We sell parts for large model cars, boats and aircraft, and our customers keep stripping the gears of small servos. We want our own large-scale digital position servo, which turns an arm to the angle that the radio receiver commands.

1. Volume: 10,000 a year. Factory cost aim: 45 euros, lead included.
2. Torque: 3.9 N m at stall on 7.4 V. It must also keep working with 5 kg on a 25 mm arm. Customers fit arms of 25 mm or longer.
3. Speed: 60° in 0.17 s, unloaded, on 7.4 V.
4. Travel: at least 85° each way. It must not be possible to force it past the range it can measure, and it must know its angle at switch-on.
5. Free play at the arm: under 1°.
6. Supply: 6.0 to 7.4 V through the receiver plug, which bears 3 A lasting and 6 A peak.
7. Tray: opening 67 x 31 mm, with a lead slot 10 mm wide and 8 mm long at one short end. Four screws on 75.2 x 17.6 mm carry stocked rubber cushions for 5.4 mm holes, pushed in from the ends. Room: 45 mm below the tray face, 26 mm above it.
8. Output: 18.8 mm from the opening's middle, toward the lead. Stocked arms have a 15-tooth V spline, 7.6 mm over the tips and 6.6 mm at the roots, and an M4 screw.
9. Mass: 220 g at most.
10. Surroundings: rain, mud and spray, up to 40 °C.
11. Repair: a dealer changes worn gears with a screwdriver, without soldering.
12. We mould plastics and machine small metal parts. Our moulds open straight, without side slides. Assembly is by hand at benches, without shims or matched parts.

The designer's answer:

**What the brief fixes**

Stall on the shortest arm pulls with 3.92 / 0.025 = 157 N. The lasting load is 5 x 9.81 x 0.025 = 1.23 N m, so I rate the servo for 1.3 N m, a third of stall. The speed is 353°/s, or 59 rpm. The 31 mm opening limits the body to 30 mm, and so limits every gear.

**Getting 3.92 N m out of a 30 mm body**

1. *Motor.* A brushed can motor, 24.4 mm across and 28 mm long, fits the width. It runs at 10,300 rpm and gives 38 mN m at 5.8 A. A brushless motor would run cooler, but needs a three-phase drive; the cost aim decides for brushed.

2. *Ratio.* 10,300 / 59 asks for 175:1. The stages are 17:83, 15:60, 15:60 and 21:47. With an estimated 61% efficiency and the current held to 5.7 A, the output gets 0.0373 x 175 x 0.61 = 3.98 N m.

3. *Four stages, not three.* Three equal stages need 5.6:1 each. A 15-tooth pinion of module 0.5 would then drive an 84-tooth wheel, 42 mm across. With four stages the largest wheel is 25.2 mm.

4. *Three axes, folded.* Five axes in a row would span 15 + 15 + 15 + 17 = 62 mm between the end centres, before any wheel radius; the body is 65.8 mm long. I run the train back and forth instead. The output stands at x = -18.8, gears A and C share a spindle at -1.8, and gear B turns above the motor at 13.2. The end centres are 32 mm apart.

5. *Wheel B is a hat.* Its shaft stands in a tower over the motor pinion. The crown reaches over the tower, so that the teeth can lie low, beside pinion A.

**Teeth: steel where brass would yield**

6. The last mesh carries 3.92 / 0.01175 = 334 N over 5.7 mm of common face. With a form factor of about 3, the root stress is 3 x 334 / (5.7 x 0.5) = 350 MPa. Pinion B carries 0.56 / 0.003 = 187 N on 3 mm, about 470 MPa. The output gear, wheel C and pinions B and C are therefore 16MnCr5, hobbed and case-hardened; so is pinion A, whose teeth must bite into its brass wheel.

7. Wheel B takes 0.56 / 0.012 = 47 N from pinion A, or 3 x 47 / (2 x 0.4) = 175 MPa, and wheel A and the motor pinion less. They are free-cutting brass, with no hardening or grinding, which serves the cost aim. Whether wheel B lasts at this stress, and whether the train survives a blow on the arm, must be worked out; if not, the weak gear needs a stronger metal or a wider face.

8. Each steel pinion's teeth run on, shortened, through its wheel. Those of A and B bite into brass, 0.05 mm tight. Wheel C is hard, so it grips by friction on an 11 mm seat, 0.035 mm tight.

**Holding the output against the arm**

9. Wheel C's rim passes 17 - 12.28 = 4.72 mm from the output axis. A bearing of 7 mm radius cannot sit beside it, so the upper one (8 x 14 x 3.5) goes above, in the roof. The lower one (7 x 14 x 3.5) is sunk into the output wheel and stands on a hollow pedestal. Their middles are 10.6 mm apart.

10. With the arm load at mid-spline and both loads in the worst direction, the upper bearing takes 157 x 17.45 / 10.6 + 355 x 1.9 / 10.6 = 322 N, against a static rating of 386 N. The lower takes about 393 N, against 510 N.

11. A hardened 2 mm pin crosses the output wheel 9 mm from its axis and stands out of both faces. It meets braced ribs in the cover and on the deck at 95° each way. Stall puts 3.92 / 0.009 = 436 N on the two ends together. If the ends share it evenly, the lower bearing takes, with the tooth load, 0.854 x 436 + 0.82 x 122 = 472 N along the case and 0.82 x 334 = 274 N across it, or 546 N in all. That is over its 510 N, and uneven sharing can raise it.

**Knowing the angle**

12. A potentiometer sits under the output, its shaft running up through the hollow pedestal into a flat socket. A sensor on the motor would lose the angle at switch-off. A magnetic sensor would need a second board up there and cost more. The track spans 220°, the stops 190°. The split shaft is 3.04 mm over its flats and springs in a 3 mm socket, without play.

**A case that cools, seals and stays light**

13. The middle is aluminium 6063, because at 1.9 A the winding makes 1.9² x 1.27 = 4.6 W while lifting. Its cradle is 24.5 mm across and wraps about three quarters of the can, 0.05 mm from it. The section is constant, so it is extruded, sawn and milled.

14. Covers and deck are PA6-GF30. In aluminium, their roughly 33 g would double and bring the servo to about 233 g, over the limit. Moulding also forms bosses, stop ribs and dowels in one shot, which serves the cost aim.

15. Four long screws clamp the deck between the cover's posts and the middle case. The cover's skirt stays 0.1 mm clear, so the clamping force goes through the deck. Two ribbed dowels on the cover are tight in the deck and align the upper and lower ends of every axis.

16. Cords of 0.8 mm lie in 0.6 mm gaps at both case joints, squeezed by 25%. An O-ring runs on the output's ground journal, one sits under each case screw's head, and a silicone grommet is squeezed round the lead.

**How each piece is made**

- Top cover, deck, bottom cover: injection moulded in two-plate tools. The tower's window for wheel A leans 3°, so the mould halves shut on it without a slide.
- Middle case: sawn from an extrusion, milled, its cradle bored, then anodised.
- Grommet: compression moulded silicone, with a loose mandrel for the lead's passage.
- Output gear: turned, socket milled, hobbed, spline broached, case-hardened, ground at the bearings and seal.
- Wheel C, pinions A, B and C: turned, hobbed, case-hardened, ground.
- Wheels A and B, motor pinion: turned and hobbed brass.
- Spindle and tower shaft: headed 100Cr6, knurled, hardened, ground to 2.99 mm.
- Three bushes: turned brass.
- Board: two-layer FR4, 56.2 x 24.2 x 1.2 mm.
- Bought: motor, potentiometer, bearings, stop pin, seals, screws, foam pad, keyed connector, lead with plug.

**Wires and board**

The board lies under the motor, whose tags are soldered straight into it. A foam pad presses it against the end cap and two case ledges. Three 70 mm wires join the potentiometer through a keyed plug, so the board is wired beside the case. No wire crosses a moving joint.

**Order of assembly**

1. Press the pinions into their wheels, the motor pinion onto its shaft, and the stop pin into the output gear.
2. Press a bush and the tower shaft into the deck, then the spindle into the bush.
3. Screw the motor and the centred potentiometer under the deck.
4. Grease and set gears A and B, the lower bearing, the output gear with its stop pin toward the lead, then gear C.
5. Fit bushes, O-ring and upper bearing to the top cover; press its dowels into the deck.
6. Turn the gearbox over. Lay the upper seal and lower the middle case over the motor.
7. Thread and solder the lead, plug in the potentiometer, lay the board in place and solder the motor tags.
8. Fit the bottom cover with its seal and pad; drive the four screws through their O-rings.

For repair, the four screws come out and the top cover pulls off its dowels. The output gear and gears A, B and C then lift out. The motor pinion stays on its shaft: two cross-recessed screws free the motor, which comes out below with its board, lead and grommet, and is unplugged from the potentiometer.

**Check against the brief**

1. Cost: not costed; quotes at 10,000 a year and bench time must be summed against 45 euros before release. The brushed motor, potentiometer, brass early gears, extruded middle and moulded covers serve it.
2. Torque: 3.98 N m calculated at 5.7 A. That current takes 7.24 V at the cold winding, so losses in lead and bridge may lower it; this and the efficiency are to be tested. At 40 °C the winding has 1.37 ohm, which passes 7.4 / 1.37 = 5.4 A and gives 3.8 N m: missed, until the motor has a lower resistance. Lasting load: 1.23 against 1.3 N m rated; winding temperature at 40 °C to be tested. The controller cuts the drive back before 120 °C.
3. Speed: 0.17 s from the motor's rating, without margin, so drag in gears and seal will make it miss. A faster winding gives less torque per ampere, so winding, ratio and current limit must be reckoned anew together; to be tested.
4. Travel: met, 95° each way, measured at the output. A full-speed blow on the stops is to be tested, and so is stall held against them, which at full current takes the lower bearing over its static rating. The controller therefore cuts the current to a third when it drives on beyond 90°, which leaves 546 / 3 = 182 N on that bearing if the pin's ends share evenly; the arm is weaker there, but outside the 85° asked for. Whether the potentiometer reads true to the 5° that this leaves on either side is to be tested.
5. Play: tooth backlash gives 0.29°. With shaft play I estimate 0.6°; to be tested.
6. Supply: met, 5.7 A peak against 6 A and about 1.9 A lasting against 3 A; the current sensing must be true within 5%.
7. Tray: met in plan and depth. The body is 65.8 x 30 mm, 40.5 mm deep below the tray face and 23.5 mm high above it, which leaves 2.5 mm of the 26 for the cushions' flanges to lift it and for the arm's screw head; measure both on stocked parts, and lower the output if they need more. The grommet stands 5.7 mm out from the end wall, within the lead slot.
8. Output: met, 18.8 mm from the middle toward the lead, 15 V teeth, 7.6 mm over tips, 6.6 mm at roots, M4 thread.
9. Mass: met, 200 g against 220 g.
10. Sealing: every joint has a seal; to be tested.
11. Repair: met. The output gear and gears A, B and C lift out. The motor pinion is pressed on and would need a puller, so dealers buy the motor with pinion, board, lead and grommet already fitted, a dearer spare than a pinion alone. The motor screws have a cross recess, as socket heads would need a hex key. The pinion is clear of the case after 40.4 - 6.1 = 34.3 mm; the potentiometer's plug then hangs about 47 mm from its tags, within the 70 mm of its wires. The case screws form their threads in plastic, so these wear with repeated opening; if trials show too few openings, they need metal inserts.
12. Shop limits: met for the nylon mouldings. The grommet's mould opens straight too, but needs a loose mandrel, loaded by hand. Assembly uses no shims or matched parts; whether the moulded gear centres are true enough for that is to be tested.

Weak spots that stay open: the upper bearing has only a fifth in hand, so arms shorter than 25 mm are ruled out. A rod pulling over 4.3 mm above mid-spline also overloads it; if stocked arms do that, it must be stronger. The last mesh has 0.03 mm of backlash, which centres 0.03 / (2 x tan 20°) = 0.04 mm too close would use up before shaft play helps. Measure them on the first mouldings and correct the mould where needed. There is no brake; without power the arm can be pushed round.

design.py (build123d, millimetres) builds the pieces and their assembly, and ends with product, the parts list, where each made piece names the folder of its shop programs. Its other words: bodies: what moves as one, the first standing still; joins: how the copies of a body hold; joints: a tree, each at 0 in the pose drawn; stops: copies that meet at the end of a range; couples: gears, screws, belts and cables; cables: drawn only; order: each copy with the way it comes from, and how far; show: about six seconds of the product at work; yearly: how many are made in a year; spec: the ratings, loads, sizes and flows of such a product; drives: what moves each axis; tools: tool points with their payload. Part 1 of 2:

FILE: design.py
"""Giant digital servo: 3.9 N m at 7.4 V, four spur stages, potentiometer feedback."""

import math
from collections import namedtuple

from build123d import *


NYLON, BRASS, ALUMINIUM = "PA6-GF30", "brass C360", "aluminium 6063-T6"
STEEL, PIN_STEEL = "case-hardening steel 16MnCr5", "bearing steel 100Cr6"

# Case; its pieces share one origin, on the floor under its middle
LENGTH, WIDTH, HEIGHT = 65.8, 30, 57.4
CORNER_R = 0.6
CASE_BOTTOM, CASE_TOP = 6.1, 35.3
CASE_CHAMFER = 0.25
DRAFT = 0.6  # on the moulded walls
LEAD_IN, JOINT_GAP = 0.3, 0.1

# Top cover
TAB_Z, TAB_T, TAB_SPAN, TAB_R = 40.5, 4.1, 82, 0.8
MOUNT_X, MOUNT_Y, MOUNT_D, MOUNT_SLOT, THROAT_R = 75.2, 17.6, 5.4, 2.8, 0.4
RIB_W, RIB_H = 1.7, 2.8
GABLE_FRONT, GABLE_PEAK, GABLE_REAR, GABLE_X = 52.2, 57.3, 50.1, -9.8
CROWN_W, CROWN_FRONT, CROWN_BROW, CROWN_R, BROW_R = 27.2, -32.1, 54.3, 1.8, 0.5
ROOF_FRONT, ROOF_REAR, ROOF_SLOPE = -27.3, 21.2, 35
COLLAR_D, COLLAR_H, COLLAR_BORE = 13.4, 0.4, 7.9
COVER_WALL, SKIRT_WALL = 1.8, 1.6
SEAT_BOSS_D, BUSH_BOSS_D, SPINE_W, SPINE_H = 17.4, 9, 1.2, 2
DOWEL_X, DOWEL_PITCH, DOWEL_D, DOWEL_L, DOWEL_PRESS = -10.6, 22.2, 2.5, 2.5, 0.02  # moulded on the cover, tight in the deck
CRUSH_RIBS, CRUSH_D, CRUSH = 6, 0.6, 0.05  # on each dowel, they take up the mouldings' scatter

# Bottom cover
PAD_H, PAD_CHAMFER, NOTCH_L, NOTCH_W = 1.8, 0.7, 6.8, 6.6
FLOOR_T, FLOOR_R, TRAY_WALL, NOTCH_WALL, NOTCH_TOP = 2, 0.6, 2.6, 1.5, 5.3
NIB_D, NIB_GRIP, NIB_PITCH = 1, 0.05, 12  # they pinch the cord in its groove

# Middle case, joints and case screws
CASE_WALL, CRADLE_D, CRADLE_WALL, CRADLE_MOUTH, CASE_FILLET = 2.3, 24.5, 2, 80, 0.6
RIM_W, GROOVE_H, SPIGOT_INSET, CORD_D = 0.7, 0.6, 1.7, 0.8  # both grooves squeeze the cord by 25%
LEDGE_X, LEDGE_W, LEDGE_H, CRADLE_GAP, RECESS_R = -24.2, 2, 2, 0.5, 3.2  # the board's seats, and its room under the cradle
SCREW_INSET, CHANNEL_D, PEG_D, PEG_H, POST_R = 3.9, 4.6, 4.2, 3, 2.3
SCREW_D, SCREW_PITCH, SCREW_L, SCREW_THREAD_L, SCREW_Z = 2.2, 0.8, 45, 12, 3.3
SCREW_HEAD_D, SCREW_HEAD_H, SCREW_WASHER_D = 4.2, 1.6, 5
SCREW_CLEAR, SCREW_PILOT, SCREW_RECESS, PILOT_DEPTHS = 2.4, 1.9, 5.2, (13.5, 10)
SCREW_GLAND_D, SCREW_GLAND_H = 3.8, 1.2  # squeezes an O-ring on the shank by 20%
SCREW_X, SCREW_Y = LENGTH - 2 * SCREW_INSET, WIDTH - 2 * SCREW_INSET

# Grommet and lead
LEAD_Z = 7.15
FLANGE_W, FLANGE_H, FLANGE_T = 6.7, 4.4, 1.4
NOSE_L, NOSE_ROOT = 4.3, (6.2, 3.2)
NOSE_TIP = (5, 2.4)
PORT_W, PORT_H, KEEPER_W, KEEPER_H, KEEPER_T = 5.6, 3, 7.2, 4.4, 1
NECK_W, NECK_H = 5.9, 3.5  # squeezed in the port, the neck seals and grips the lead
CORE_D, LEAD_WEB = 1.3, 0.7  # 22 AWG
PLUG_L, PLUG_W, PLUG_H, PLUG_PITCH, PLUG_AT = 14, 7.9, 2.7, 2.54, (0, 24, 0)  # universal receiver plug

# Gear train, 175:1; backlash is what each gear gives to its mesh, and sink how much deeper its hob is fed, for room under the mate's tips
Gear = namedtuple("Gear", "module teeth shift face backlash sink pressure", defaults=[0, 20])
MOTOR_PINION, WHEEL_A = Gear(0.3, 17, 0.5, 3, 0.03, sink=0.03), Gear(0.3, 83, -0.5, 1.5, 0.05, sink=0.03)
PINION_A, WHEEL_B = Gear(0.4, 15, 0.3, 2.7, 0.025), Gear(0.4, 60, -0.3, 2, 0.025)
PINION_B, WHEEL_C = Gear(0.4, 15, 0.3, 4, 0.015), Gear(0.4, 60, -0.3, 3, 0.035)
PINION_C, OUTPUT_WHEEL = Gear(0.5, 21, 0.3, 6.3, 0.015), Gear(0.5, 47, -0.3, 6.5, 0.015)
TIP_ROOM = 0.25
END_FLOAT, END_ROOM = 0.2, 0.35  # along each of the three axes, and beyond each shaft's end
SHAFT_BORE, SHAFT_D, BORE_CHAMFER = 3, 2.99, 0.15  # ground shafts in ground pinions and reamed bushes
STUB_D, STUB_PRESS, THRUST_H = 6, 0.05, 0.1  # the shortened teeth of pinions A and B bite into their brass wheels
STUB_C_D, STUB_C_PRESS = 11, 0.035  # wheel C grips the ground teeth of its pinion by friction
PINION_BORE, PINION_C_BORE = SHAFT_BORE + 0.01, SHAFT_BORE + 0.005  # as ground; under its pressed-on wheel each closes to 3
HAT_D, HAT_BORE, HAT_H, HAT_ROOF = 16, 13, 7.8, 2
FOOT_D, FOOT_L = 2.5, 4  # the tower shaft's foot
KNURL_PRESS = 0.03  # knurls are drawn plain at their mean diameter; their crests bite 0.1 deeper
BUSH_D, BUSH_H, BUSH_FLOOR = 6, 2.4, 0.9

# Output
OUTPUT_X, OUTPUT_Z, SPLINE_TOP = -18.8, 41.7, 64
SPLINE_TEETH, SPLINE_D, SPLINE_ROOT, SPLINE_LAND, SPLINE_L = 15, 7.6, 6.6, 0.2, 6.2  # giant servo spline 15T 7.6, V serrations
RUN_OUT_W = 0.5  # chip room under the spline, inside the collar
ARM_THREAD, ARM_THREAD_L, ARM_DRILL, ARM_DRILL_L = 4, 7, 3.3, 9.5  # M4 for the arm's screw
# At stall on a 25 mm arm the upper bearing takes 330 N at most, the lower 400
UPPER_BORE, LOWER_BORE, BEARING_D, BEARING_W, RING_T = 8, 7, 14, 3.5, 0.9  # MR148 and 687
SEAT_D, JOURNAL_D = 14.005, 7.995  # the output gear slides in and out of both bearings
SEAT_PRESS = 0.06  # each bearing on its moulded seat
SHOULDER_D, SHOULDER_R, RELIEF_D, RELIEF_H, UPPER_BEARING_Z = 8.8, 0.5, 12.4, 0.2, 52.3
ORING_CORD, GLAND_D, GLAND_H = 1, 9.65, 1.2  # the ring passes over the spline, and is squeezed by 17% on the ground journal
SEAL_LEAD, SEAL_BLEND_R = 20, 0.5  # the journal's lead-in for bearing and O-ring (ISO 3601-2)
SOCKET_L, SOCKET_W, SOCKET_H, SOCKET_R = 5, 3, 7.3, 1.1  # the potentiometer's split shaft slides in it
TRAVEL, STOP_R, STOP_PIN_D, STOP_PIN_L, STOP_PIN_SWELL = 95, 9, 2, 14, 0.1
COVER_RIB_T, DECK_RIB_T, STOP_BRACE_L, STOP_GAP = 2.8, 3.6, 5.4, 0.3

# Deck
DECK_T, DECK_RIM_W, DECK_RIM_H, DECK_RIM_GAP = 2.5, 1.2, 2.2, 22
PLINTH_D, PEDESTAL_D, PEDESTAL_BORE, CENTRE_BOSS_D = 13, 8.8, 4.4, 10
TOWER_D, TOWER_H, TOWER_NECK_D, TOWER_BORE, TOWER_ROOM_H = 10, 5.3, 6.4, 6.5, 6
WINDOW_LEAN = 3  # of the tower's window, where the mould's halves shut on each other
GATE_X, GATE_D, GATE_TAPER = -6, 3, 1.5  # the sprue is clipped level with the screw bosses, and its stub hangs free in the bay

# Motor, a can motor with a plastic end cap, wound and sized to order
MOTOR_D, MOTOR_L, MOTOR_CAP, MOTOR_BOSS_D, MOTOR_BOSS_H = 24.4, 28, 2, 6.4, 1.8
MOTOR_SHAFT_D, MOTOR_SHAFT_L, MOTOR_PINION_BORE = 2.3, 5.6, 2.28
MOTOR_SCREW_PITCH, MOTOR_SCREW_D, MOTOR_SCREW_L, MOTOR_SCREW_CLEAR = 17, 3, 5, 3.4
MOTOR_THREAD_L, MOTOR_RECESS_D, MOTOR_RECESS_H = 4, 6.2, 0.5
MOTOR_HEAD_D, MOTOR_HEAD_H = 5.6, 2.4  # pan head, for a dealer's screwdriver
TAG_PITCH, TAG_W, TAG_T, TAG_L = 17, 2, 0.4, 3

# Potentiometer
POT_L, POT_W, POT_H, POT_BOSS_D, POT_BOSS_H = 13, 12, 5.5, 6, 2
POT_SHAFT_D, POT_SHAFT_L, POT_FLATS, POT_FLATS_L = 4, 13.7, 3.04, 4
POT_SLIT_W, POT_SLIT_L = 0.6, 5  # its two halves spring against the socket with about 1 N: no play, and no thrust
POT_TAG_PITCH, POT_TAG_X, POT_TAG_L = 2.5, 5.5, 3
POT_SCREW_PITCH, POT_SCREW_L, POT_WASHER_D, POT_NIP = 16.8, 6, 6.5, 0.2
POT_FRAME_W, POT_FRAME_H = 1.2, 2

# Board
BOARD_T, BOARD_W, BOARD_FRONT, BOARD_REAR = 1.2, 24.2, -26.2, 30
BOARD_NOTCH_R, BOARD_BOSS_HOLE, TAG_HOLE = 2.6, 7, 2.2
LEAD_PAD_X, LEAD_PAD_PITCH, LEAD_HOLE = -24, 2.54, 1.1
CUSHION_X, CUSHION_L, CUSHION_W, CUSHION_T, CUSHION_SEAT_H = -15.5, 14, 14, 4, 0.7  # foam, squeezed by 28%, holds the board up
HEADER_X, HEADER_Y, HEADER_PITCH, HEADER_HOLE, POT_WIRE_D = -18, -8.6, 2, 0.75, 0.9  # JST PH, three contacts
HEADER_L, HEADER_W, HEADER_H, HEADER_WALL, HEADER_FLOOR, HEADER_OFFSET = 7.9, 4.5, 6, 0.5, 1.5, 0.55
HEADER_PIN, HEADER_PIN_L, HEADER_KEY, MATED_H = 0.5, 3.4, 3, 8


def centres(pinion, wheel):
    return pinion.module * (pinion.teeth + wheel.teeth) / 2


def tip_d(gear):
    return gear.module * (gear.teeth + 2 + 2 * gear.shift)


def root_d(gear):
    return tip_d(gear) - 4.5 * gear.module - 2 * gear.sink


# Places that follow from the sizes
CENTRE_X = OUTPUT_X + centres(PINION_C, OUTPUT_WHEEL)
MOTOR_X = CENTRE_X + centres(MOTOR_PINION, WHEEL_A)
SKIRT_Z = CASE_TOP + JOINT_GAP  # the skirt stays off the middle case, so that the screws clamp the deck
DECK_Z = SKIRT_Z - GROOVE_H
DECK_FLOOR = DECK_Z + DECK_T
DECK_TOP = DECK_FLOOR + DECK_RIM_H
DECK_BUSH_Z = DECK_Z + BUSH_FLOOR
WHEEL_A_Z = DECK_BUSH_Z + BUSH_H + END_FLOAT / 4 + THRUST_H
PINION_A_TOP = WHEEL_A_Z + WHEEL_A.face + PINION_A.face
PINION_C_Z = PINION_A_TOP + END_FLOAT / 4
TRAIN_TOP = PINION_C_Z + PINION_C.face + WHEEL_C.face + THRUST_H
WHEEL_B_Z = TRAIN_TOP - PINION_B.face - HAT_H
TOWER_TOP = WHEEL_B_Z + HAT_H - HAT_ROOF - THRUST_H - END_FLOAT / 2
COVER_BUSH_Z = TRAIN_TOP + END_FLOAT / 2
SHAFT_TOP = COVER_BUSH_Z + BUSH_H + LEAD_IN
SPINDLE_L, SPINDLE_FOOT_L = SHAFT_TOP - DECK_BUSH_Z, BUSH_H - BORE_CHAMFER
TOWER_SHAFT_L = SHAFT_TOP - TOWER_TOP + FOOT_L
OUTPUT_WHEEL_TOP = OUTPUT_Z + OUTPUT_WHEEL.face
GLAND_Z = UPPER_BEARING_Z + BEARING_W
SHOULDER_Z = UPPER_BEARING_Z - END_FLOAT
RUN_OUT_Z = SPLINE_TOP - SPLINE_L - RUN_OUT_W
SEAL_LEAD_L = (JOURNAL_D - SPLINE_D) / 2 / math.tan(math.radians(SEAL_LEAD))
JOURNAL_TOP = RUN_OUT_Z - SEAL_LEAD_L
BOARD_TOP = DECK_Z - MOTOR_L  # the board lies under the motor's end cap and under two ledges of the middle case
BOARD_Z = BOARD_TOP - BOARD_T
RECESSES = [(LEDGE_X, LEDGE_W + 3 * RECESS_R, BOARD_TOP), (MOTOR_X, CRADLE_D + 3 * RECESS_R, BOARD_TOP + CRADLE_GAP)]  # middle, length, floor
SLOPE = math.tan(math.radians(DRAFT))
UP = (Align.CENTER, Align.CENTER, Align.MIN)
DOWN = (Align.CENTER, Align.CENTER, Align.MAX)


def level(z):
    return Plane.XY.offset(z)


def polar(radius, angle):
    return radius * math.cos(angle), radius * math.sin(angle)


def inset_outline(inset):
    """The case's outline drawn in by inset, its corners round about the case screws."""
    with BuildSketch(mode=Mode.PRIVATE) as outline:
        RectangleRounded(LENGTH - 2 * inset, WIDTH - 2 * inset, SCREW_INSET - inset)
    return outline.sketch


def corner_posts():
    """A block in each corner, rounded about its case screw."""
    with BuildSketch(mode=Mode.PRIVATE) as posts:
        with GridLocations(SCREW_X + 2 * POST_R, SCREW_Y + 2 * POST_R, 2, 2):
            RectangleRounded(4 * POST_R, 4 * POST_R, POST_R)
    return posts.sketch


def stop_ribs(inner, outer, thickness):
    """The two ribs that the stop pin meets at the ends of its travel, each braced behind the pin."""
    with BuildSketch(mode=Mode.PRIVATE) as ribs:
        for side in (1, -1):
            with Locations(Location((OUTPUT_X, 0), 180 - side * TRAVEL)):
                with Locations(((inner + outer) / 2, -side * (STOP_PIN_D + thickness) / 2)):
                    Rectangle(outer - inner, thickness)
                with Locations((STOP_R, -side * (STOP_PIN_D + STOP_BRACE_L) / 2)):
                    Rectangle(thickness, STOP_BRACE_L)
    return ribs.sketch


def end_chamfer(diameter, z):
    """The ring that a lead-in takes off the ends of teeth."""
    with BuildPart(mode=Mode.PRIVATE) as ring:
        with BuildSketch(Plane.XZ):
            Polygon((diameter / 2 - LEAD_IN, z), (diameter / 2 + LEAD_IN, z - 2 * LEAD_IN), (diameter / 2 + LEAD_IN, z), align=None)
        revolve(axis=Axis.Z)
    return ring.part


def spline_corners():
    """V serrations, as wide as their gaps at half depth, with a small land at tip and root."""
    step, tip, root = 2 * math.pi / SPLINE_TEETH, SPLINE_LAND / SPLINE_D, SPLINE_LAND / SPLINE_ROOT
    tooth = [(SPLINE_D, -tip), (SPLINE_D, tip), (SPLINE_ROOT, step / 2 - root), (SPLINE_ROOT, step / 2 + root)]
    return [polar(d / 2, k * step + angle) for k in range(SPLINE_TEETH) for d, angle in tooth]


def gear_outline(gear):
    """Involute teeth, the first on +x."""
    pressure = math.radians(gear.pressure)
    pitch_r = gear.module * gear.teeth / 2
    base_r, root_r, tip_r = pitch_r * math.cos(pressure), root_d(gear) / 2, tip_d(gear) / 2
    thickness = gear.module * (math.pi / 2 + 2 * gear.shift * math.tan(pressure)) - gear.backlash
    start_r, step = max(base_r, root_r), 2 * math.pi / gear.teeth

    def half_angle(r):
        roll = math.acos(min(base_r / r, 1))
        return thickness / (2 * pitch_r) + math.tan(pressure) - pressure - math.tan(roll) + roll

    radii = [start_r + (tip_r - start_r) * (k / 4) ** 1.5 for k in range(5)]
    foot = half_angle(start_r)
    with BuildLine(mode=Mode.PRIVATE) as tooth:
        for side in (1, -1):
            Spline([polar(r, side * half_angle(r)) for r in radii])
            if start_r > root_r:
                Line(polar(root_r, side * foot), polar(start_r, side * foot))
        ThreePointArc(polar(tip_r, -half_angle(tip_r)), (tip_r, 0), polar(tip_r, half_angle(tip_r)))
        ThreePointArc(polar(root_r, foot), polar(root_r, step / 2), polar(root_r, step - foot))
    rim = Wire([edge.rotate(Axis.Z, 360 * k / gear.teeth) for k in range(gear.teeth) for edge in tooth.edges()])
    face = Face(rim)
    return face if face.normal_at().Z > 0 else -face


def round_edges(builder, diameter, *heights):
    """The full circles of that diameter at those heights."""
    circles = builder.edges().filter_by(GeomType.CIRCLE).filter_by(lambda e: e.is_closed and abs(2 * e.radius - diameter) < 1e-4)
    return circles.filter_by(lambda e: any(abs(e.arc_center.Z - z) < 1e-4 for z in heights))


def gable_profile(drop=0):
    with BuildSketch(Plane.XZ, mode=Mode.PRIVATE) as gable:
        Polygon((-LENGTH / 2, SKIRT_Z - 1), (LENGTH / 2, SKIRT_Z - 1), (LENGTH / 2, GABLE_REAR - drop),
                (GABLE_X, GABLE_PEAK - drop), (-LENGTH / 2, GABLE_FRONT - drop), align=None)
    return gable.sketch


def crown(wall=0):
    """The raised roof inside the gables; with a wall, the room under it."""
    foot = GABLE_REAR - 2
    with BuildPart(mode=Mode.PRIVATE) as roof:
        with BuildSketch(Plane.XZ):
            Polygon((CROWN_FRONT - 0.1, TAB_Z), (LENGTH, TAB_Z), (LENGTH, foot),
                    (ROOF_REAR + (HEIGHT - foot) / math.tan(math.radians(ROOF_SLOPE)), foot),
                    (ROOF_REAR, HEIGHT), (ROOF_FRONT, HEIGHT), (CROWN_FRONT, CROWN_BROW), align=None)
            if wall:
                offset(amount=-wall, kind=Kind.INTERSECTION)
        extrude(amount=WIDTH, both=True)
        with BuildSketch(level(foot + 0.5 - 2 * wall)):
            Rectangle(2 * LENGTH, CROWN_W - 2 * wall + 0.1)
        extrude(amount=HEIGHT - TAB_Z, taper=DRAFT, mode=Mode.INTERSECT)
        if not wall:
            slope = roof.faces().filter_by(lambda f: f.normal_at().X > 0.3 and f.normal_at().Z > 0.3)[0]
            fillet(slope.edges().filter_by(lambda e: abs(e.center().Y) > 1), CROWN_R)
            brow = roof.faces().filter_by(lambda f: f.normal_at().X < -0.9)[0]
            fillet(brow.edges().filter_by(lambda e: abs(e.center().Y) > 1), BROW_R)
        split(bisect_by=Plane.YZ.offset(LENGTH / 2 - 0.5 - wall), keep=Keep.BOTTOM)
    return roof.part


def top_cover_skin():
    with BuildPart(mode=Mode.PRIVATE) as skin:
        with BuildSketch(level(TAB_Z), mode=Mode.PRIVATE) as plan:
            RectangleRounded(LENGTH, WIDTH, CORNER_R)
        extrude(plan.sketch, HEIGHT - TAB_Z, taper=DRAFT)
        extrude(gable_profile(), WIDTH, both=True, mode=Mode.INTERSECT)
        extrude(plan.sketch, SKIRT_Z - TAB_Z, taper=DRAFT)
        add(crown())
        # mounting tabs with their slotted holes
        with BuildPart() as tabs:
            with BuildSketch(level(TAB_Z)) as plate:
                Rectangle(TAB_SPAN, WIDTH)
                with GridLocations(MOUNT_X, MOUNT_Y, 2, 2):
                    Circle(MOUNT_D / 2, mode=Mode.SUBTRACT)
                with GridLocations(TAB_SPAN, MOUNT_Y, 2, 2):
                    Rectangle(TAB_SPAN - MOUNT_X, MOUNT_SLOT, mode=Mode.SUBTRACT)
                fillet(plate.vertices().filter_by(lambda v: MOUNT_X / 2 < abs(v.X) < (MOUNT_X + MOUNT_D) / 2 - 0.01), THROAT_R)
                fillet(plate.vertices().filter_by(lambda v: abs(v.X) > TAB_SPAN / 2 - 0.01), TAB_R)
            extrude(amount=TAB_T)
            draft(tabs.faces().filter_by(lambda f: abs(f.normal_at().Z) < 0.1), level(TAB_Z), DRAFT)
        with BuildSketch(Plane.XZ):
            tab_top, run = TAB_Z + TAB_T, (TAB_SPAN - LENGTH) / 2 - 0.1
            Polygon((LENGTH / 2 - 1, tab_top), (LENGTH / 2 + run, tab_top), (LENGTH / 2 - 1, tab_top + RIB_H * (run + 1) / run), align=None)
            mirror(about=Plane.YZ)
        extrude(amount=RIB_W / 2, both=True)
        with Locations((OUTPUT_X, 0, HEIGHT)):
            Cylinder(COLLAR_D / 2, COLLAR_H, align=UP)
    return skin.part


def gear_room():
    """All that the core forms inside the top cover."""
    with BuildPart(mode=Mode.PRIVATE) as room:
        with BuildSketch(level(SKIRT_Z)):
            add(inset_outline(SKIRT_WALL))
        extrude(amount=HEIGHT - SKIRT_Z, taper=DRAFT)
        extrude(gable_profile(COVER_WALL + 0.1), WIDTH, both=True, mode=Mode.INTERSECT)
        add(crown(COVER_WALL))
        # screw posts, which stand on the deck and clamp it
        with BuildSketch(level(DECK_TOP)):
            add(corner_posts())
        extrude(amount=HEIGHT - DECK_TOP, taper=-DRAFT, mode=Mode.SUBTRACT)
        # a rib down each side wall carries a dowel
        with BuildSketch(level(DECK_FLOOR + JOINT_GAP)):
            with Locations((DOWEL_X, 0)), GridLocations(0, WIDTH, 1, 2):
                SlotCenterToCenter(WIDTH - DOWEL_PITCH, DOWEL_D + 2 * JOINT_GAP, rotation=90)
        extrude(amount=HEIGHT - DECK_FLOOR, taper=-DRAFT, mode=Mode.SUBTRACT)
        # stop ribs, bosses and the spine that ties them
        with BuildSketch(level(OUTPUT_WHEEL_TOP + END_FLOAT + STOP_GAP)):
            add(stop_ribs(BEARING_D / 2 + 0.2, WIDTH / 2, COVER_RIB_T))
        extrude(amount=HEIGHT - OUTPUT_WHEEL_TOP, taper=-DRAFT, mode=Mode.SUBTRACT)
        with BuildSketch(level(UPPER_BEARING_Z)):
            with Locations((CENTRE_X, 0)):
                Circle(tip_d(WHEEL_C) / 2 + TIP_ROOM)
        extrude(amount=OUTPUT_WHEEL_TOP - UPPER_BEARING_Z, taper=-DRAFT)
        with BuildSketch(level(UPPER_BEARING_Z)):
            with Locations((OUTPUT_X, 0)):
                Circle(SEAT_BOSS_D / 2)
        with BuildSketch(level(COVER_BUSH_Z + 0.1)):
            with Locations((CENTRE_X, 0), (MOTOR_X, 0)):
                Circle(BUSH_BOSS_D / 2)
        extrude(amount=HEIGHT - COVER_BUSH_Z, taper=-DRAFT, mode=Mode.SUBTRACT)
        with Locations(((OUTPUT_X + MOTOR_X) / 2, 0, HEIGHT)):
            Box(MOTOR_X - OUTPUT_X, SPINE_W, COVER_WALL + SPINE_H, align=DOWN, mode=Mode.SUBTRACT)
        # bearing seat, O-ring gland, bush pockets and screw pilots
        with Locations((OUTPUT_X, 0, UPPER_BEARING_Z)):
            Cylinder((BEARING_D - SEAT_PRESS) / 2, BEARING_W, align=UP)
            Cone(BEARING_D / 2 + LEAD_IN, BEARING_D / 2 - LEAD_IN, 2 * LEAD_IN, align=UP)
            Cylinder(RELIEF_D / 2, BEARING_W + RELIEF_H / 2, align=UP)
            Cylinder(GLAND_D / 2, BEARING_W + GLAND_H, align=UP)
            Cylinder(COLLAR_BORE / 2, HEIGHT + COLLAR_H - UPPER_BEARING_Z, align=UP)
        with Locations((OUTPUT_X, 0, GLAND_Z + GLAND_H)):
            Cone((COLLAR_BORE + JOURNAL_D - SPLINE_D) / 2, COLLAR_BORE / 2, SEAL_LEAD_L, align=UP)  # clears the journal's lead-in
        with Locations((CENTRE_X, 0, COVER_BUSH_Z + 0.1), (MOTOR_X, 0, COVER_BUSH_Z + 0.1)):
            Cone(BUSH_D / 2 + LEAD_IN, BUSH_D / 2, LEAD_IN, align=UP)
            Cylinder(BUSH_D / 2, BUSH_H - 0.1, align=UP)
            Cylinder(SHAFT_BORE / 2 + LEAD_IN, SHAFT_TOP + END_ROOM - COVER_BUSH_Z - 0.1, align=UP)
        for end, depth in zip((-1, 1), PILOT_DEPTHS):
            with Locations((end * SCREW_X / 2, 0, DECK_TOP)), GridLocations(0, SCREW_Y, 1, 2):
                Cone(SCREW_CLEAR / 2, SCREW_PILOT / 2, 1, align=UP)
                Cone(SCREW_PILOT / 2 + 0.04, SCREW_PILOT / 2 + 0.04 - depth * SLOPE, depth, align=UP)
    return room.part


def dowel():
    """It hangs from its origin, and its ribs run out in a lead-in."""
    with BuildPart(mode=Mode.PRIVATE) as pin:
        with BuildSketch():
            Circle((DOWEL_D + DOWEL_PRESS) / 2)
            with PolarLocations((DOWEL_D - CRUSH_D) / 2 + CRUSH, CRUSH_RIBS):
                Circle(CRUSH_D / 2)
        extrude(amount=-DOWEL_L)
        with Locations((0, 0, -DOWEL_L)):
            Cone(DOWEL_D / 2 - LEAD_IN, DOWEL_D / 2 - LEAD_IN + DOWEL_L, DOWEL_L, align=UP, mode=Mode.INTERSECT)
    return pin.part


def make_top_cover():
    with BuildPart() as cover:
        add(top_cover_skin())
        add(gear_room(), mode=Mode.SUBTRACT)
        with Locations((DOWEL_X, 0, DECK_FLOOR + JOINT_GAP)), GridLocations(0, DOWEL_PITCH, 1, 2):
            add(dowel())
    return cover.part


def case_section(cradle_d=CRADLE_D):
    """The extruded section: a motor cradle, a bay for the electrics, two ledges for the board and four screw channels."""
    with BuildSketch(mode=Mode.PRIVATE) as section:
        RectangleRounded(LENGTH, WIDTH, CORNER_R)
        add(inset_outline(CASE_WALL), mode=Mode.SUBTRACT)
        with GridLocations(SCREW_X, SCREW_Y, 2, 2):
            Circle(CHANNEL_D / 2, mode=Mode.SUBTRACT)
        with Locations((LEDGE_X, 0)), GridLocations(0, WIDTH - 2 * CASE_WALL - LEDGE_H, 1, 2):
            Rectangle(LEDGE_W, LEDGE_H)
        with Locations((MOTOR_X, 0)):
            Circle(CRADLE_D / 2 + CRADLE_WALL)
            Circle(cradle_d / 2, mode=Mode.SUBTRACT)
            reach, half = CRADLE_D / 2 + CRADLE_WALL + 1, math.radians(CRADLE_MOUTH / 2)
            Polygon((0, 0), polar(reach, -half), (reach + 1, 0), polar(reach, half), align=None, mode=Mode.SUBTRACT)
        fillet([corner for void in section.face().inner_wires() for corner in void.vertices()], CASE_FILLET)
    return section.sketch


def grommet_notch():
    with BuildPart(mode=Mode.PRIVATE) as notch:
        with Locations((-LENGTH / 2, 0, LEAD_Z)):
            Box(3 * TRAY_WALL, PORT_W, PORT_H)
    return notch.part


def make_middle_case():
    with BuildPart() as case:
        with BuildSketch(level(CASE_BOTTOM)):
            add(case_section())
        extrude(amount=CASE_TOP - CASE_BOTTOM)
        ends = case.faces().filter_by(Plane.XY)
        chamfer([edge for end in ends for edge in end.outer_wire().edges()], CASE_CHAMFER)
        with BuildSketch(level(DECK_Z)):
            add(inset_outline(RIM_W))
        extrude(amount=CASE_TOP - DECK_Z, mode=Mode.SUBTRACT)
        # the ledges are cut back to the board, and the cradle clear of its tracks
        for x, length, z in RECESSES:
            with BuildSketch(level(z)):
                with Locations((x, 0)):
                    RectangleRounded(length, WIDTH - 2 * CASE_WALL, RECESS_R)
            extrude(amount=CASE_BOTTOM - z, mode=Mode.SUBTRACT)
        add(grommet_notch(), mode=Mode.SUBTRACT)
    return case.part


def bottom_tray():
    """The room under the board, which steps up over each corner notch."""
    with BuildPart(mode=Mode.PRIVATE) as tray:
        with BuildSketch(level(NOTCH_TOP)):
            add(inset_outline(TRAY_WALL))
        extrude(amount=CASE_BOTTOM - NOTCH_TOP)
        with BuildSketch(level(NOTCH_TOP)) as floor:
            Rectangle(LENGTH - 2 * TRAY_WALL, WIDTH - 2 * TRAY_WALL)
            with GridLocations(LENGTH, WIDTH, 2, 2):
                Rectangle(2 * (NOTCH_L + NOTCH_WALL), 2 * (NOTCH_W + NOTCH_WALL), mode=Mode.SUBTRACT)
            fillet(floor.vertices(), 1)
        extrude(amount=FLOOR_T - NOTCH_TOP, taper=DRAFT)
        fillet(tray.faces().sort_by(Axis.Z)[0].edges(), FLOOR_R)
    return tray.part


def seal_groove():
    """The lower seal's groove; nibs on its inner wall keep the cord in it while the cover is handled."""
    inset = RIM_W + CORD_D - NIB_GRIP + NIB_D / 2
    with BuildPart(mode=Mode.PRIVATE) as groove:
        with BuildSketch(level(CASE_BOTTOM)):
            add(inset_outline(RIM_W))
            add(inset_outline(SPIGOT_INSET), mode=Mode.SUBTRACT)
            with GridLocations(NIB_PITCH, WIDTH - 2 * inset, 5, 2):
                Circle(NIB_D / 2, mode=Mode.SUBTRACT)
            with GridLocations(LENGTH - 2 * inset, NIB_PITCH, 2, 2):
                Circle(NIB_D / 2, mode=Mode.SUBTRACT)
        extrude(amount=-GROOVE_H)
    return groove.part


def screw_holes():
    with BuildPart(mode=Mode.PRIVATE) as holes:
        with Locations(level(SCREW_Z + SCREW_GLAND_H)), GridLocations(SCREW_X, SCREW_Y, 2, 2):
            Cylinder(SCREW_CLEAR / 2, CASE_BOTTOM + PEG_H - SCREW_Z - SCREW_GLAND_H, align=UP)
    return holes.solids()


def make_bottom_cover():
    with BuildPart() as cover:
        with BuildSketch(level(CASE_BOTTOM)):
            RectangleRounded(LENGTH, WIDTH, CORNER_R)
        extrude(amount=-CASE_BOTTOM, taper=DRAFT)
        with GridLocations(LENGTH, WIDTH, 2, 2):
            Box(2 * NOTCH_L, 2 * NOTCH_W, PAD_H, align=UP, mode=Mode.SUBTRACT)
        pad = cover.faces().sort_by(Axis.Z)[0]
        chamfer(pad.edges().filter_by(lambda e: e.length > 2 * NOTCH_L), PAD_CHAMFER)
        add(bottom_tray(), mode=Mode.SUBTRACT)
        add(seal_groove(), mode=Mode.SUBTRACT)
        with BuildSketch(level(FLOOR_T + CUSHION_SEAT_H)):
            with Locations((CUSHION_X, 0)):
                RectangleRounded(CUSHION_L + 1, CUSHION_W + 1, 1)
        extrude(amount=-CUSHION_SEAT_H, taper=-DRAFT)
        # pegs that enter the screw channels
        peg_top = CASE_BOTTOM + PEG_H
        with Locations(level(NOTCH_TOP)), GridLocations(SCREW_X, SCREW_Y, 2, 2):
            Cone(PEG_D / 2, PEG_D / 2 - (peg_top - NOTCH_TOP) * SLOPE, peg_top - NOTCH_TOP, align=UP)
        chamfer(cover.faces().group_by(Axis.Z)[-1].edges(), LEAD_IN)
        add(screw_holes(), mode=Mode.SUBTRACT)
        with GridLocations(SCREW_X, SCREW_Y, 2, 2):
            Cylinder(SCREW_RECESS / 2, SCREW_Z, align=UP, mode=Mode.SUBTRACT)
            Cylinder(SCREW_GLAND_D / 2, SCREW_Z + SCREW_GLAND_H, align=UP, mode=Mode.SUBTRACT)
        chamfer(round_edges(cover, SCREW_GLAND_D, SCREW_Z), 0.1)
        add(grommet_notch(), mode=Mode.SUBTRACT)
    return cover.part


def pinion_room():
    """The bore under the tower, which centres the motor and houses its pinion."""
    with BuildPart(mode=Mode.PRIVATE) as room:
        with Locations((MOTOR_X, 0, DECK_Z)):
            Cone(TOWER_BORE / 2 + LEAD_IN, TOWER_BORE / 2, LEAD_IN, align=UP)
            Cone(TOWER_BORE / 2, TOWER_BORE / 2 - TOWER_ROOM_H * SLOPE, TOWER_ROOM_H, align=UP)
    return room.part


def wheel_a_room():
    """Wheel A drops in between pedestal and tower; this room opens the tower's window, and leans more over its height."""
    lean, radius = math.tan(math.radians(WINDOW_LEAN)), tip_d(WHEEL_A) / 2 + TIP_ROOM
    middle, window_top = WHEEL_A_Z + WHEEL_A.face / 2, DECK_Z + TOWER_ROOM_H
    foot_r, top_r = (radius + (z - middle) * lean for z in (DECK_FLOOR, window_top))
    with BuildPart(mode=Mode.PRIVATE) as room:
        with Locations((CENTRE_X, 0, window_top)):
            Cone(foot_r, top_r, window_top - DECK_FLOOR, align=DOWN)
            Cone(top_r, top_r + (TOWER_TOP - window_top) * SLOPE, TOWER_TOP - window_top, align=UP)
    return room.part


def deck_sprue(length):
    with BuildPart(mode=Mode.PRIVATE) as sprue:
        with Locations((GATE_X, 0, DECK_Z)):
            Cone(GATE_D / 2 - length * math.tan(math.radians(GATE_TAPER)), GATE_D / 2, length, align=DOWN)
    return sprue.part


def make_deck():
    with BuildPart() as deck:
        with BuildSketch(level(DECK_Z)):
            add(inset_outline(SPIGOT_INSET))
        extrude(amount=DECK_TOP - DECK_Z, taper=DRAFT)
        chamfer(deck.faces().sort_by(Axis.Z)[-1].edges(), LEAD_IN)
        # tray inside the locating rim, open at the sides for wheel A and the cover's dowels
        with BuildSketch(level(DECK_FLOOR)):
            add(inset_outline(SPIGOT_INSET + DECK_RIM_W))
            add(corner_posts(), mode=Mode.SUBTRACT)
            with Locations((CENTRE_X, 0)):
                Rectangle(DECK_RIM_GAP, WIDTH)
        extrude(amount=DECK_RIM_H, mode=Mode.SUBTRACT)
        # pedestal for the lower bearing, stop ribs and tower
        with BuildSketch(level(OUTPUT_Z)):
            with Locations((OUTPUT_X, 0)):
                Circle(PEDESTAL_D / 2)
        extrude(amount=DECK_FLOOR - OUTPUT_Z, taper=-DRAFT)
        with Locations((OUTPUT_X, 0, OUTPUT_Z)):
            Cylinder((LOWER_BORE + SEAT_PRESS) / 2, BEARING_W - RELIEF_H, align=UP)
        chamfer(round_edges(deck, LOWER_BORE + SEAT_PRESS, OUTPUT_Z + BEARING_W - RELIEF_H), LEAD_IN)
        with BuildSketch(level(OUTPUT_Z - STOP_GAP)):
            add(stop_ribs(PEDESTAL_D / 2, WIDTH / 2 - SPIGOT_INSET - 0.7, DECK_RIB_T))
        with BuildSketch(level(OUTPUT_Z - STOP_GAP)):
            with Locations((OUTPUT_X, 0)):
                Circle(PLINTH_D / 2)
        extrude(amount=DECK_FLOOR - OUTPUT_Z + STOP_GAP, taper=-DRAFT)
        for diameter, height in ((TOWER_D, TOWER_H), (TOWER_NECK_D, TOWER_TOP - DECK_FLOOR)):
            with Locations((MOTOR_X, 0, DECK_FLOOR)):
                Cone(diameter / 2, diameter / 2 - height * SLOPE, height, align=UP)
        add(wheel_a_room(), mode=Mode.SUBTRACT)
        add(pinion_room(), mode=Mode.SUBTRACT)
        with Locations((MOTOR_X, 0, TOWER_TOP)):
            Cylinder(FOOT_D / 2, FOOT_L + JOINT_GAP, align=DOWN, mode=Mode.SUBTRACT)
        chamfer(round_edges(deck, FOOT_D, TOWER_TOP), BORE_CHAMFER)
        with Locations((DOWEL_X, 0, DECK_FLOOR)), GridLocations(0, DOWEL_PITCH, 1, 2):
            Cylinder(DOWEL_D / 2, DECK_T, align=DOWN, mode=Mode.SUBTRACT)
        boss_top = DECK_BUSH_Z + BUSH_H - 0.1
        with Locations((CENTRE_X, 0, boss_top)):
            Cylinder(CENTRE_BOSS_D / 2, boss_top - DECK_FLOOR, align=DOWN)
            Cylinder(BUSH_D / 2, boss_top - DECK_BUSH_Z, align=DOWN, mode=Mode.SUBTRACT)
        chamfer(round_edges(deck, BUSH_D, boss_top), LEAD_IN)
        with Locations((MOTOR_X, 0, DECK_FLOOR)), GridLocations(0, MOTOR_SCREW_PITCH, 1, 2):
            CounterBoreHole(MOTOR_SCREW_CLEAR / 2, MOTOR_RECESS_D / 2, MOTOR_RECESS_H, DECK_T)
        # underside: pegs, the potentiometer's frame and screw bosses, and the sprue's stub
        with Locations(level(DECK_Z)), GridLocations(SCREW_X, SCREW_Y, 2, 2):
            Cone(PEG_D / 2 - PEG_H * SLOPE, PEG_D / 2, PEG_H, align=DOWN)
        chamfer(deck.faces().group_by(Axis.Z)[0].edges(), LEAD_IN)
        with Locations(level(DECK_TOP)), GridLocations(SCREW_X, SCREW_Y, 2, 2):
            Cylinder(SCREW_CLEAR / 2, DECK_TOP - DECK_Z + PEG_H, align=DOWN, mode=Mode.SUBTRACT)
        with BuildSketch(level(DECK_Z)):
            with Locations((OUTPUT_X, 0)):
                RectangleRounded(POT_L + 2 * POT_FRAME_W + 0.2, POT_W + 2 * POT_FRAME_W + 0.2, POT_FRAME_W)
                Rectangle(POT_L + 0.2, POT_W + 0.2, mode=Mode.SUBTRACT)
        extrude(amount=-POT_FRAME_H)
        with Locations((OUTPUT_X, 0, DECK_Z - POT_H + POT_NIP)), GridLocations(0, POT_SCREW_PITCH, 1, 2):
            Cone(SCREW_D, SCREW_D + POT_H * SLOPE, POT_H - POT_NIP, align=UP)
            Cylinder(SCREW_PILOT / 2, POT_SCREW_L + 0.5, align=UP, mode=Mode.SUBTRACT)
        with Locations((OUTPUT_X, 0, DECK_Z)):
            Cylinder(POT_BOSS_D / 2 + 0.05, POT_BOSS_H + 0.2, align=UP, mode=Mode.SUBTRACT)
            rise = OUTPUT_Z + BEARING_W - DECK_Z
            Cone(PEDESTAL_BORE / 2 + rise * SLOPE, PEDESTAL_BORE / 2, rise, align=UP, mode=Mode.SUBTRACT)
        chamfer(round_edges(deck, POT_BOSS_D + 0.1, DECK_Z), LEAD_IN)
        add(deck_sprue(POT_H - POT_NIP))
    return deck.part


def lead_passage():
    with BuildSketch(Plane.YZ, mode=Mode.PRIVATE) as passage:
        Rectangle(2 * CORE_D, LEAD_WEB)
        with GridLocations(CORE_D, 0, 3, 1):
            Circle(CORE_D / 2)
    return passage.sketch


def make_grommet():
    """Its origin is where the lead crosses the outside of the end wall."""
    with BuildPart() as grommet:
        for x, length, width, height in ((-FLANGE_T, FLANGE_T, FLANGE_W, FLANGE_H), (0, TRAY_WALL, NECK_W, NECK_H),
                                         (TRAY_WALL, KEEPER_T, KEEPER_W, KEEPER_H)):
            with BuildSketch(Plane.YZ.offset(x)):
                Rectangle(width, height)
            extrude(amount=length)
        with BuildSketch(Plane.YZ.offset(-FLANGE_T)):
            Rectangle(*NOSE_ROOT)
        with BuildSketch(Plane.YZ.offset(-FLANGE_T - NOSE_L)):
            Rectangle(*NOSE_TIP)
        loft()
        extrude(lead_passage(), FLANGE_T + NOSE_L, both=True, mode=Mode.SUBTRACT)
    return grommet.part


def make_output_gear():
    spline_z = SPLINE_TOP - SPLINE_L - OUTPUT_Z
    top = SPLINE_TOP - OUTPUT_Z
    with BuildPart() as gear:
        extrude(gear_outline(OUTPUT_WHEEL), OUTPUT_WHEEL.face)
        with Locations((0, 0, OUTPUT_WHEEL.face)):
            Cylinder(SHOULDER_D / 2, SHOULDER_Z - OUTPUT_WHEEL_TOP, align=UP)
            Cylinder(JOURNAL_D / 2, JOURNAL_TOP - OUTPUT_WHEEL_TOP, align=UP)
            Cylinder(SPLINE_ROOT / 2 - 0.05, spline_z - OUTPUT_WHEEL.face, align=UP)
        with Locations((0, 0, JOURNAL_TOP - OUTPUT_Z)):
            Cone(JOURNAL_D / 2, SPLINE_D / 2, SEAL_LEAD_L, align=UP)
        fillet(round_edges(gear, JOURNAL_D, JOURNAL_TOP - OUTPUT_Z), SEAL_BLEND_R)
        fillet(round_edges(gear, SHOULDER_D, OUTPUT_WHEEL.face), SHOULDER_R)
        with BuildSketch(level(spline_z)):
            Polygon(*spline_corners(), align=None)
        extrude(amount=SPLINE_L)
        add(end_chamfer(SPLINE_D, top), mode=Mode.SUBTRACT)  # leads the arm on
        # thread for the arm's screw
        with BuildSketch(Plane.XZ):
            point = ARM_DRILL / 2 / math.tan(math.radians(70))
            Polygon((0, top), (0, top - ARM_DRILL_L - point), (ARM_DRILL / 2, top - ARM_DRILL_L), (ARM_DRILL / 2, top - ARM_THREAD_L),
                    (ARM_THREAD / 2, top - ARM_THREAD_L), (ARM_THREAD / 2, top), align=None)
        revolve(axis=Axis.Z, mode=Mode.SUBTRACT)
        # seat of the lower bearing, and the potentiometer's socket above it
        Cylinder(SEAT_D / 2, BEARING_W, align=UP, mode=Mode.SUBTRACT)
        chamfer(round_edges(gear, SEAT_D, 0), LEAD_IN)
        Cylinder(RELIEF_D / 2, BEARING_W + RELIEF_H, align=UP, mode=Mode.SUBTRACT)
        with BuildSketch():
            RectangleRounded(SOCKET_L, SOCKET_W, SOCKET_R)
        extrude(amount=SOCKET_H, mode=Mode.SUBTRACT)
        floor = gear.faces().filter_by(Plane.XY).filter_by_position(Axis.Z, BEARING_W + RELIEF_H / 2, SOCKET_H - 1).sort_by(Axis.Z)[0]
        chamfer(floor.inner_wires()[0].edges(), LEAD_IN)
        with Locations((-STOP_R, 0, 0)):
            Cylinder(STOP_PIN_D / 2, OUTPUT_WHEEL.face, align=UP, mode=Mode.SUBTRACT)
    return gear.part


def stub_pinion(gear, stub_d, seat, bore):
    """Its teeth run on, shortened and ground, and are pressed through a wheel as thick as seat. It runs on its shaft over its whole length."""
    top = gear.face + seat + THRUST_H
    with BuildPart() as pinion:
        extrude(gear_outline(gear), top)
        with BuildSketch(level(gear.face)):
            Circle(tip_d(gear))
            Circle(stub_d / 2, mode=Mode.SUBTRACT)
        extrude(amount=top - gear.face, mode=Mode.SUBTRACT)
        add(end_chamfer(stub_d, top), mode=Mode.SUBTRACT)
        Hole(bore / 2)
        chamfer(round_edges(pinion, bore, top), BORE_CHAMFER)
    return pinion.part


def make_pinion_a():
    return stub_pinion(PINION_A, STUB_D + STUB_PRESS, WHEEL_A.face, PINION_BORE)


def make_pinion_b():
    return stub_pinion(PINION_B, STUB_D + STUB_PRESS, HAT_ROOF, PINION_BORE)


def make_pinion_c():
    return stub_pinion(PINION_C, STUB_C_D + STUB_C_PRESS, WHEEL_C.face, PINION_C_BORE)


def make_motor_pinion():
    with BuildPart() as pinion:
        extrude(gear_outline(MOTOR_PINION), MOTOR_PINION.face)
        Hole(MOTOR_PINION_BORE / 2)
        chamfer(round_edges(pinion, MOTOR_PINION_BORE, 0), BORE_CHAMFER)
    return pinion.part


def plain_wheel(gear, bore, mouth):
    with BuildPart() as wheel:
        extrude(gear_outline(gear), gear.face)
        Hole(bore / 2)
        chamfer(round_edges(wheel, bore, mouth), BORE_CHAMFER)
    return wheel.part


def make_wheel_a():
    return plain_wheel(WHEEL_A, STUB_D, WHEEL_A.face)


def make_wheel_b():
    """A hat whose crown clears the tower."""
    with BuildPart() as wheel:
        Cylinder(HAT_D / 2, HAT_H, align=UP)
        chamfer(round_edges(wheel, HAT_D, HAT_H), LEAD_IN)
        extrude(gear_outline(WHEEL_B), WHEEL_B.face)
        Cylinder(HAT_BORE / 2, HAT_H - HAT_ROOF, align=UP, mode=Mode.SUBTRACT)
        Hole(STUB_D / 2)
        chamfer(round_edges(wheel, STUB_D, HAT_H), BORE_CHAMFER)
    return wheel.part


def make_wheel_c():
    return plain_wheel(WHEEL_C, STUB_C_D, 0)


def gear_shaft(length, foot_d, foot_l):
    """A fixed shaft: its knurled foot is pressed in, and its head slides into a bush of the top cover."""
    with BuildPart() as shaft:
        Cylinder((foot_d + KNURL_PRESS) / 2, foot_l, align=UP)
        with Locations((0, 0, foot_l)):
            Cylinder(SHAFT_D / 2, length - foot_l, align=UP)
        chamfer(round_edges(shaft, SHAFT_D, length) + round_edges(shaft, foot_d + KNURL_PRESS, 0), LEAD_IN)
    return shaft.part


def make_spindle():
    """Gears A and C run on it; stall bends it with 470 MPa at most, in its plain length."""
    return gear_shaft(SPINDLE_L, SHAFT_BORE, SPINDLE_FOOT_L)


def make_tower_shaft():
    return gear_shaft(TOWER_SHAFT_L, FOOT_D, FOOT_L)


def make_bush():
    """Knurled outside. It spreads a shaft's load into the plastic, and is the gears' thrust face."""
    with BuildPart() as bush:
        Cylinder((BUSH_D + KNURL_PRESS) / 2, BUSH_H, align=UP)
        chamfer(round_edges(bush, BUSH_D + KNURL_PRESS, 0), LEAD_IN)
        Hole(SHAFT_BORE / 2)
        chamfer(round_edges(bush, SHAFT_BORE, BUSH_H), BORE_CHAMFER)
    return bush.part


def make_board():
    with BuildPart() as board:
        with BuildSketch() as outline:
            with Locations(((BOARD_FRONT + BOARD_REAR) / 2, 0)):
                Rectangle(BOARD_REAR - BOARD_FRONT, BOARD_W)
            with GridLocations(SCREW_X + 2 * BOARD_NOTCH_R, SCREW_Y + 2 * BOARD_NOTCH_R, 2, 2):
                RectangleRounded(4 * BOARD_NOTCH_R, 4 * BOARD_NOTCH_R, BOARD_NOTCH_R, mode=Mode.SUBTRACT)
        extrude(amount=BOARD_T)
        with Locations((MOTOR_X, 0)):
            Hole(BOARD_BOSS_HOLE / 2)
            with GridLocations(0, TAG_PITCH, 1, 2):
                Hole(TAG_HOLE / 2)
        with Locations((LEAD_PAD_X, 0)), GridLocations(0, LEAD_PAD_PITCH, 1, 3):
            Hole(LEAD_HOLE / 2)
        with Locations((HEADER_X, HEADER_Y)), GridLocations(HEADER_PITCH, 0, 3, 1):
            Hole(HEADER_HOLE / 2)
    return board.part


# Bought parts


def make_stop_pin():
    with BuildPart() as pin:
        Cylinder(STOP_PIN_D / 2, STOP_PIN_L)
        chamfer(pin.edges().filter_by(GeomType.CIRCLE), LEAD_IN)
        Cylinder((STOP_PIN_D + STOP_PIN_SWELL) / 2, STOP_PIN_L / 3)  # the ridges of three grooves, drawn as a band
    return pin.part

def make_motor():
    with BuildPart() as motor:
        Cylinder(MOTOR_D / 2, MOTOR_L - MOTOR_CAP, align=DOWN)
        fillet(round_edges(motor, MOTOR_D, 0), 0.9)
        Cylinder(MOTOR_D / 2 - 0.5, MOTOR_L, align=DOWN)
        Cylinder(MOTOR_BOSS_D / 2, MOTOR_BOSS_H, align=UP)
        with Locations((0, 0, -MOTOR_L)):
            Cylinder(MOTOR_BOSS_D / 2, MOTOR_BOSS_H, align=DOWN)
            with GridLocations(0, TAG_PITCH, 1, 2):
                Box(TAG_W, TAG_T, TAG_L, align=DOWN)
        with Locations((0, 0, -MOTOR_L)):
            Cylinder(MOTOR_SHAFT_D / 2 + 0.02, MOTOR_L + MOTOR_BOSS_H, align=UP, mode=Mode.SUBTRACT)
        with GridLocations(0, MOTOR_SCREW_PITCH, 1, 2):
            Cylinder(MOTOR_SCREW_D / 2, MOTOR_THREAD_L, align=DOWN, mode=Mode.SUBTRACT)
    return motor.part


def make_motor_shaft():
    with BuildPart() as shaft:
        with Locations((0, 0, MOTOR_SHAFT_L)):
            Cylinder(MOTOR_SHAFT_D / 2, MOTOR_SHAFT_L + MOTOR_L - JOINT_GAP, align=DOWN)
        chamfer(round_edges(shaft, MOTOR_SHAFT_D, MOTOR_SHAFT_L), 0.2)
    return shaft.part


def make_potentiometer():
    with BuildPart() as pot:
        Box(POT_L, POT_W, POT_H, align=DOWN)
        fillet(pot.edges().filter_by(Axis.Z), 1)
        Cylinder(POT_BOSS_D / 2, POT_BOSS_H, align=UP)
        with Locations((0, 0, POT_BOSS_H)):
            Cylinder(POT_SHAFT_D / 2 + 0.02, POT_BOSS_H + POT_H - 1, align=DOWN, mode=Mode.SUBTRACT)
        with Locations((POT_TAG_X, 0, -POT_H)), GridLocations(0, POT_TAG_PITCH, 1, 3):
            Box(0.3, 1.2, POT_TAG_L, align=DOWN)
    return pot.part


def make_potentiometer_shaft():
    with BuildPart() as shaft:
        with Locations((0, 0, POT_SHAFT_L)):
            Cylinder(POT_SHAFT_D / 2, POT_SHAFT_L + POT_H - 1 - JOINT_GAP, align=DOWN)
            with GridLocations(0, POT_FLATS + POT_SHAFT_D, 1, 2):
                Box(POT_SHAFT_D, POT_SHAFT_D, POT_FLATS_L, align=DOWN, mode=Mode.SUBTRACT)
        chamfer(shaft.faces().sort_by(Axis.Z)[-1].edges(), LEAD_IN)
        with Locations((0, 0, POT_SHAFT_L)):
            Box(POT_SHAFT_D, POT_SLIT_W, POT_SLIT_L, align=DOWN, mode=Mode.SUBTRACT)
    return shaft.part


def header_room(play=0):
    """The socket's hollow and the slot that keys its plug, about the middle contact."""
    with BuildSketch(level(HEADER_FLOOR), mode=Mode.PRIVATE) as room:
        with Locations((0, -HEADER_OFFSET)):
            Rectangle(HEADER_L - 2 * HEADER_WALL - play, HEADER_W - 2 * HEADER_WALL - play)
            Rectangle(HEADER_KEY - play, HEADER_W / 2, align=(Align.CENTER, Align.MIN))
    return room.sketch


def make_potentiometer_socket():
    with BuildPart() as socket:
        with Locations((0, -HEADER_OFFSET)):
            Box(HEADER_L, HEADER_W, HEADER_H, align=UP)
        extrude(header_room(), HEADER_H, mode=Mode.SUBTRACT)
        with Locations(level(-HEADER_PIN_L)), GridLocations(HEADER_PITCH, 0, 3, 1):
            Box(HEADER_PIN, HEADER_PIN, HEADER_PIN_L + HEADER_H - HEADER_WALL, align=UP)
    return socket.part


def make_potentiometer_plug():
    with BuildPart() as plug:
        extrude(header_room(JOINT_GAP), MATED_H - HEADER_FLOOR)
        with Locations((0, -HEADER_OFFSET, MATED_H)):
            Box(HEADER_L, HEADER_W, 1, align=DOWN)
        with GridLocations(HEADER_PITCH, 0, 3, 1):
            Box(HEADER_PIN - 0.02, HEADER_PIN - 0.02, HEADER_H, align=UP, mode=Mode.SUBTRACT)
    return plug.part


def make_board_cushion():
    with BuildPart() as cushion:
        Box(CUSHION_L, CUSHION_W, CUSHION_T, align=UP)
    return cushion.part


def inner_ring(bore):
    with BuildPart() as ring:
        Cylinder(bore / 2 + RING_T, BEARING_W, align=UP)
        Hole(bore / 2)
        chamfer(round_edges(ring, bore, 0, BEARING_W), 0.1)
    return ring.part


def outer_ring(bore):
    """With the balls and their cage."""
    with BuildPart() as ring:
        Cylinder(BEARING_D / 2, BEARING_W, align=UP)
        chamfer(ring.edges().filter_by(GeomType.CIRCLE), 0.1)
        Hole(bore / 2 + RING_T + 0.01)
        with Locations((0, 0, 0), (0, 0, BEARING_W)):
            Cylinder(BEARING_D / 2 - RING_T, 2 * RELIEF_H, mode=Mode.SUBTRACT)
    return ring.part


def make_bearing_inner_ring():
    return inner_ring(UPPER_BORE)


def make_bearing_outer_ring():
    return outer_ring(UPPER_BORE)


def make_lower_bearing_inner_ring():
    return inner_ring(LOWER_BORE)


def make_lower_bearing_outer_ring():
    return outer_ring(LOWER_BORE)


def make_shaft_seal():
    with BuildPart() as ring:
        Torus((JOURNAL_D + GLAND_D) / 4, ORING_CORD / 2)
    return ring.part


def make_screw_seal():
    with BuildPart() as ring:
        Torus((SCREW_D + SCREW_GLAND_D) / 4, ORING_CORD / 2)
    return ring.part


def case_seal(gap):
    """A cord round the case, in the middle of its groove; gap is left for the grommet."""
    path = inset_outline((RIM_W + SPIGOT_INSET) / 2).wire()
    with BuildPart() as seal:
        with BuildSketch(Plane(path @ 0, z_dir=path % 0)):
            Circle(CORD_D / 2)
        sweep(path=path)
        if gap:
            with Locations((-LENGTH / 2, 0)):
                Box(3 * TRAY_WALL, gap, PORT_H, mode=Mode.SUBTRACT)
    return seal.part


def make_upper_seal():
    return case_seal(0)


def make_lower_seal():
    return case_seal(PORT_W)


def tapping_screw(length, washer_d):
    with BuildPart() as screw:
        Cylinder(SCREW_HEAD_D / 2, SCREW_HEAD_H, align=UP)
        fillet(round_edges(screw, SCREW_HEAD_D, SCREW_HEAD_H), 0.8)
        Cylinder(washer_d / 2, 0.5, align=UP)
        Cylinder(SCREW_D / 2, length, align=DOWN)
        chamfer(round_edges(screw, SCREW_D, -length), 0.5)
        with Locations((0, 0, SCREW_HEAD_H)), PolarLocations(0, 2, angular_range=180):
            Box(2.2, 0.5, 1.1, align=DOWN, mode=Mode.SUBTRACT)
    return screw.part


def make_case_screw():
    return tapping_screw(SCREW_L, SCREW_WASHER_D)


def make_potentiometer_screw():
    return tapping_screw(POT_SCREW_L, POT_WASHER_D)


def make_motor_screw():
    with BuildPart() as screw:
        Cylinder(MOTOR_HEAD_D / 2, MOTOR_HEAD_H, align=UP)
        fillet(round_edges(screw, MOTOR_HEAD_D, MOTOR_HEAD_H), 1.2)
        Cylinder(MOTOR_SCREW_D / 2, MOTOR_SCREW_L, align=DOWN)
        with Locations((0, 0, MOTOR_HEAD_H)), PolarLocations(0, 2, angular_range=180):
            Box(3, 0.6, 1.6, align=DOWN, mode=Mode.SUBTRACT)
    return screw.part


def make_plug():
    """The two bevels key it in the receiver."""
    with BuildPart() as plug:
        Box(PLUG_L, PLUG_W, PLUG_H, align=(Align.MIN, Align.CENTER, Align.MIN))
        chamfer(plug.edges().filter_by(Axis.X).group_by(Axis.Z)[-1], 0.6)
        with Locations((PLUG_L, 0, PLUG_H / 2)), GridLocations(0, PLUG_PITCH, 1, 3):
            Box(PLUG_L, 0.9, 0.9, mode=Mode.SUBTRACT)
    return plug.part


def at(x, z, turn=0, y=0):
    return Location((x, y, z), (0, 0, turn))


def inverted(x, y, z, turn=0):
    return Location((x, y, z), (180, 0, turn))


def half_pitch(gear):
    return 180 / gear.teeth


if __name__ == "__main__":
    bush, case_screw, motor_screw, pot_screw = make_bush(), make_case_screw(), make_motor_screw(), make_potentiometer_screw()
    screw_seal = make_screw_seal()
    corners = [(end * SCREW_X / 2, side * SCREW_Y / 2) for end in (-1, 1) for side in (-1, 1)]
    assembly = Compound(children=[
        at(0, 0) * make_middle_case(),  # Middle case-1
        at(0, 0) * make_top_cover(),  # Top cover-1
        at(0, 0) * make_bottom_cover(),  # Bottom cover-1
        at(0, 0) * make_deck(),  # Deck-1
        at(-LENGTH / 2, LEAD_Z) * make_grommet(),  # Grommet-1
        at(OUTPUT_X, OUTPUT_Z) * make_output_gear(),  # Output gear-1
        at(OUTPUT_X - STOP_R, OUTPUT_Z + OUTPUT_WHEEL.face / 2) * make_stop_pin(),  # Stop pin-1
        at(CENTRE_X, PINION_C_Z) * make_pinion_c(),  # Pinion C-1
        at(CENTRE_X, PINION_C_Z + PINION_C.face) * make_wheel_c(),  # Wheel C-1
        inverted(MOTOR_X, 0, TRAIN_TOP) * make_pinion_b(),  # Pinion B-1
        at(MOTOR_X, WHEEL_B_Z) * make_wheel_b(),  # Wheel B-1
        inverted(CENTRE_X, 0, PINION_A_TOP, half_pitch(PINION_A)) * make_pinion_a(),  # Pinion A-1
        at(CENTRE_X, WHEEL_A_Z) * make_wheel_a(),  # Wheel A-1
        at(MOTOR_X, DECK_Z + MOTOR_SHAFT_L - MOTOR_PINION.face) * make_motor_pinion(),  # Motor pinion-1
        at(CENTRE_X, DECK_BUSH_Z) * make_spindle(),  # Spindle-1
        at(MOTOR_X, TOWER_TOP - FOOT_L) * make_tower_shaft(),  # Tower shaft-1
        at(CENTRE_X, DECK_BUSH_Z) * bush,  # Bush-1
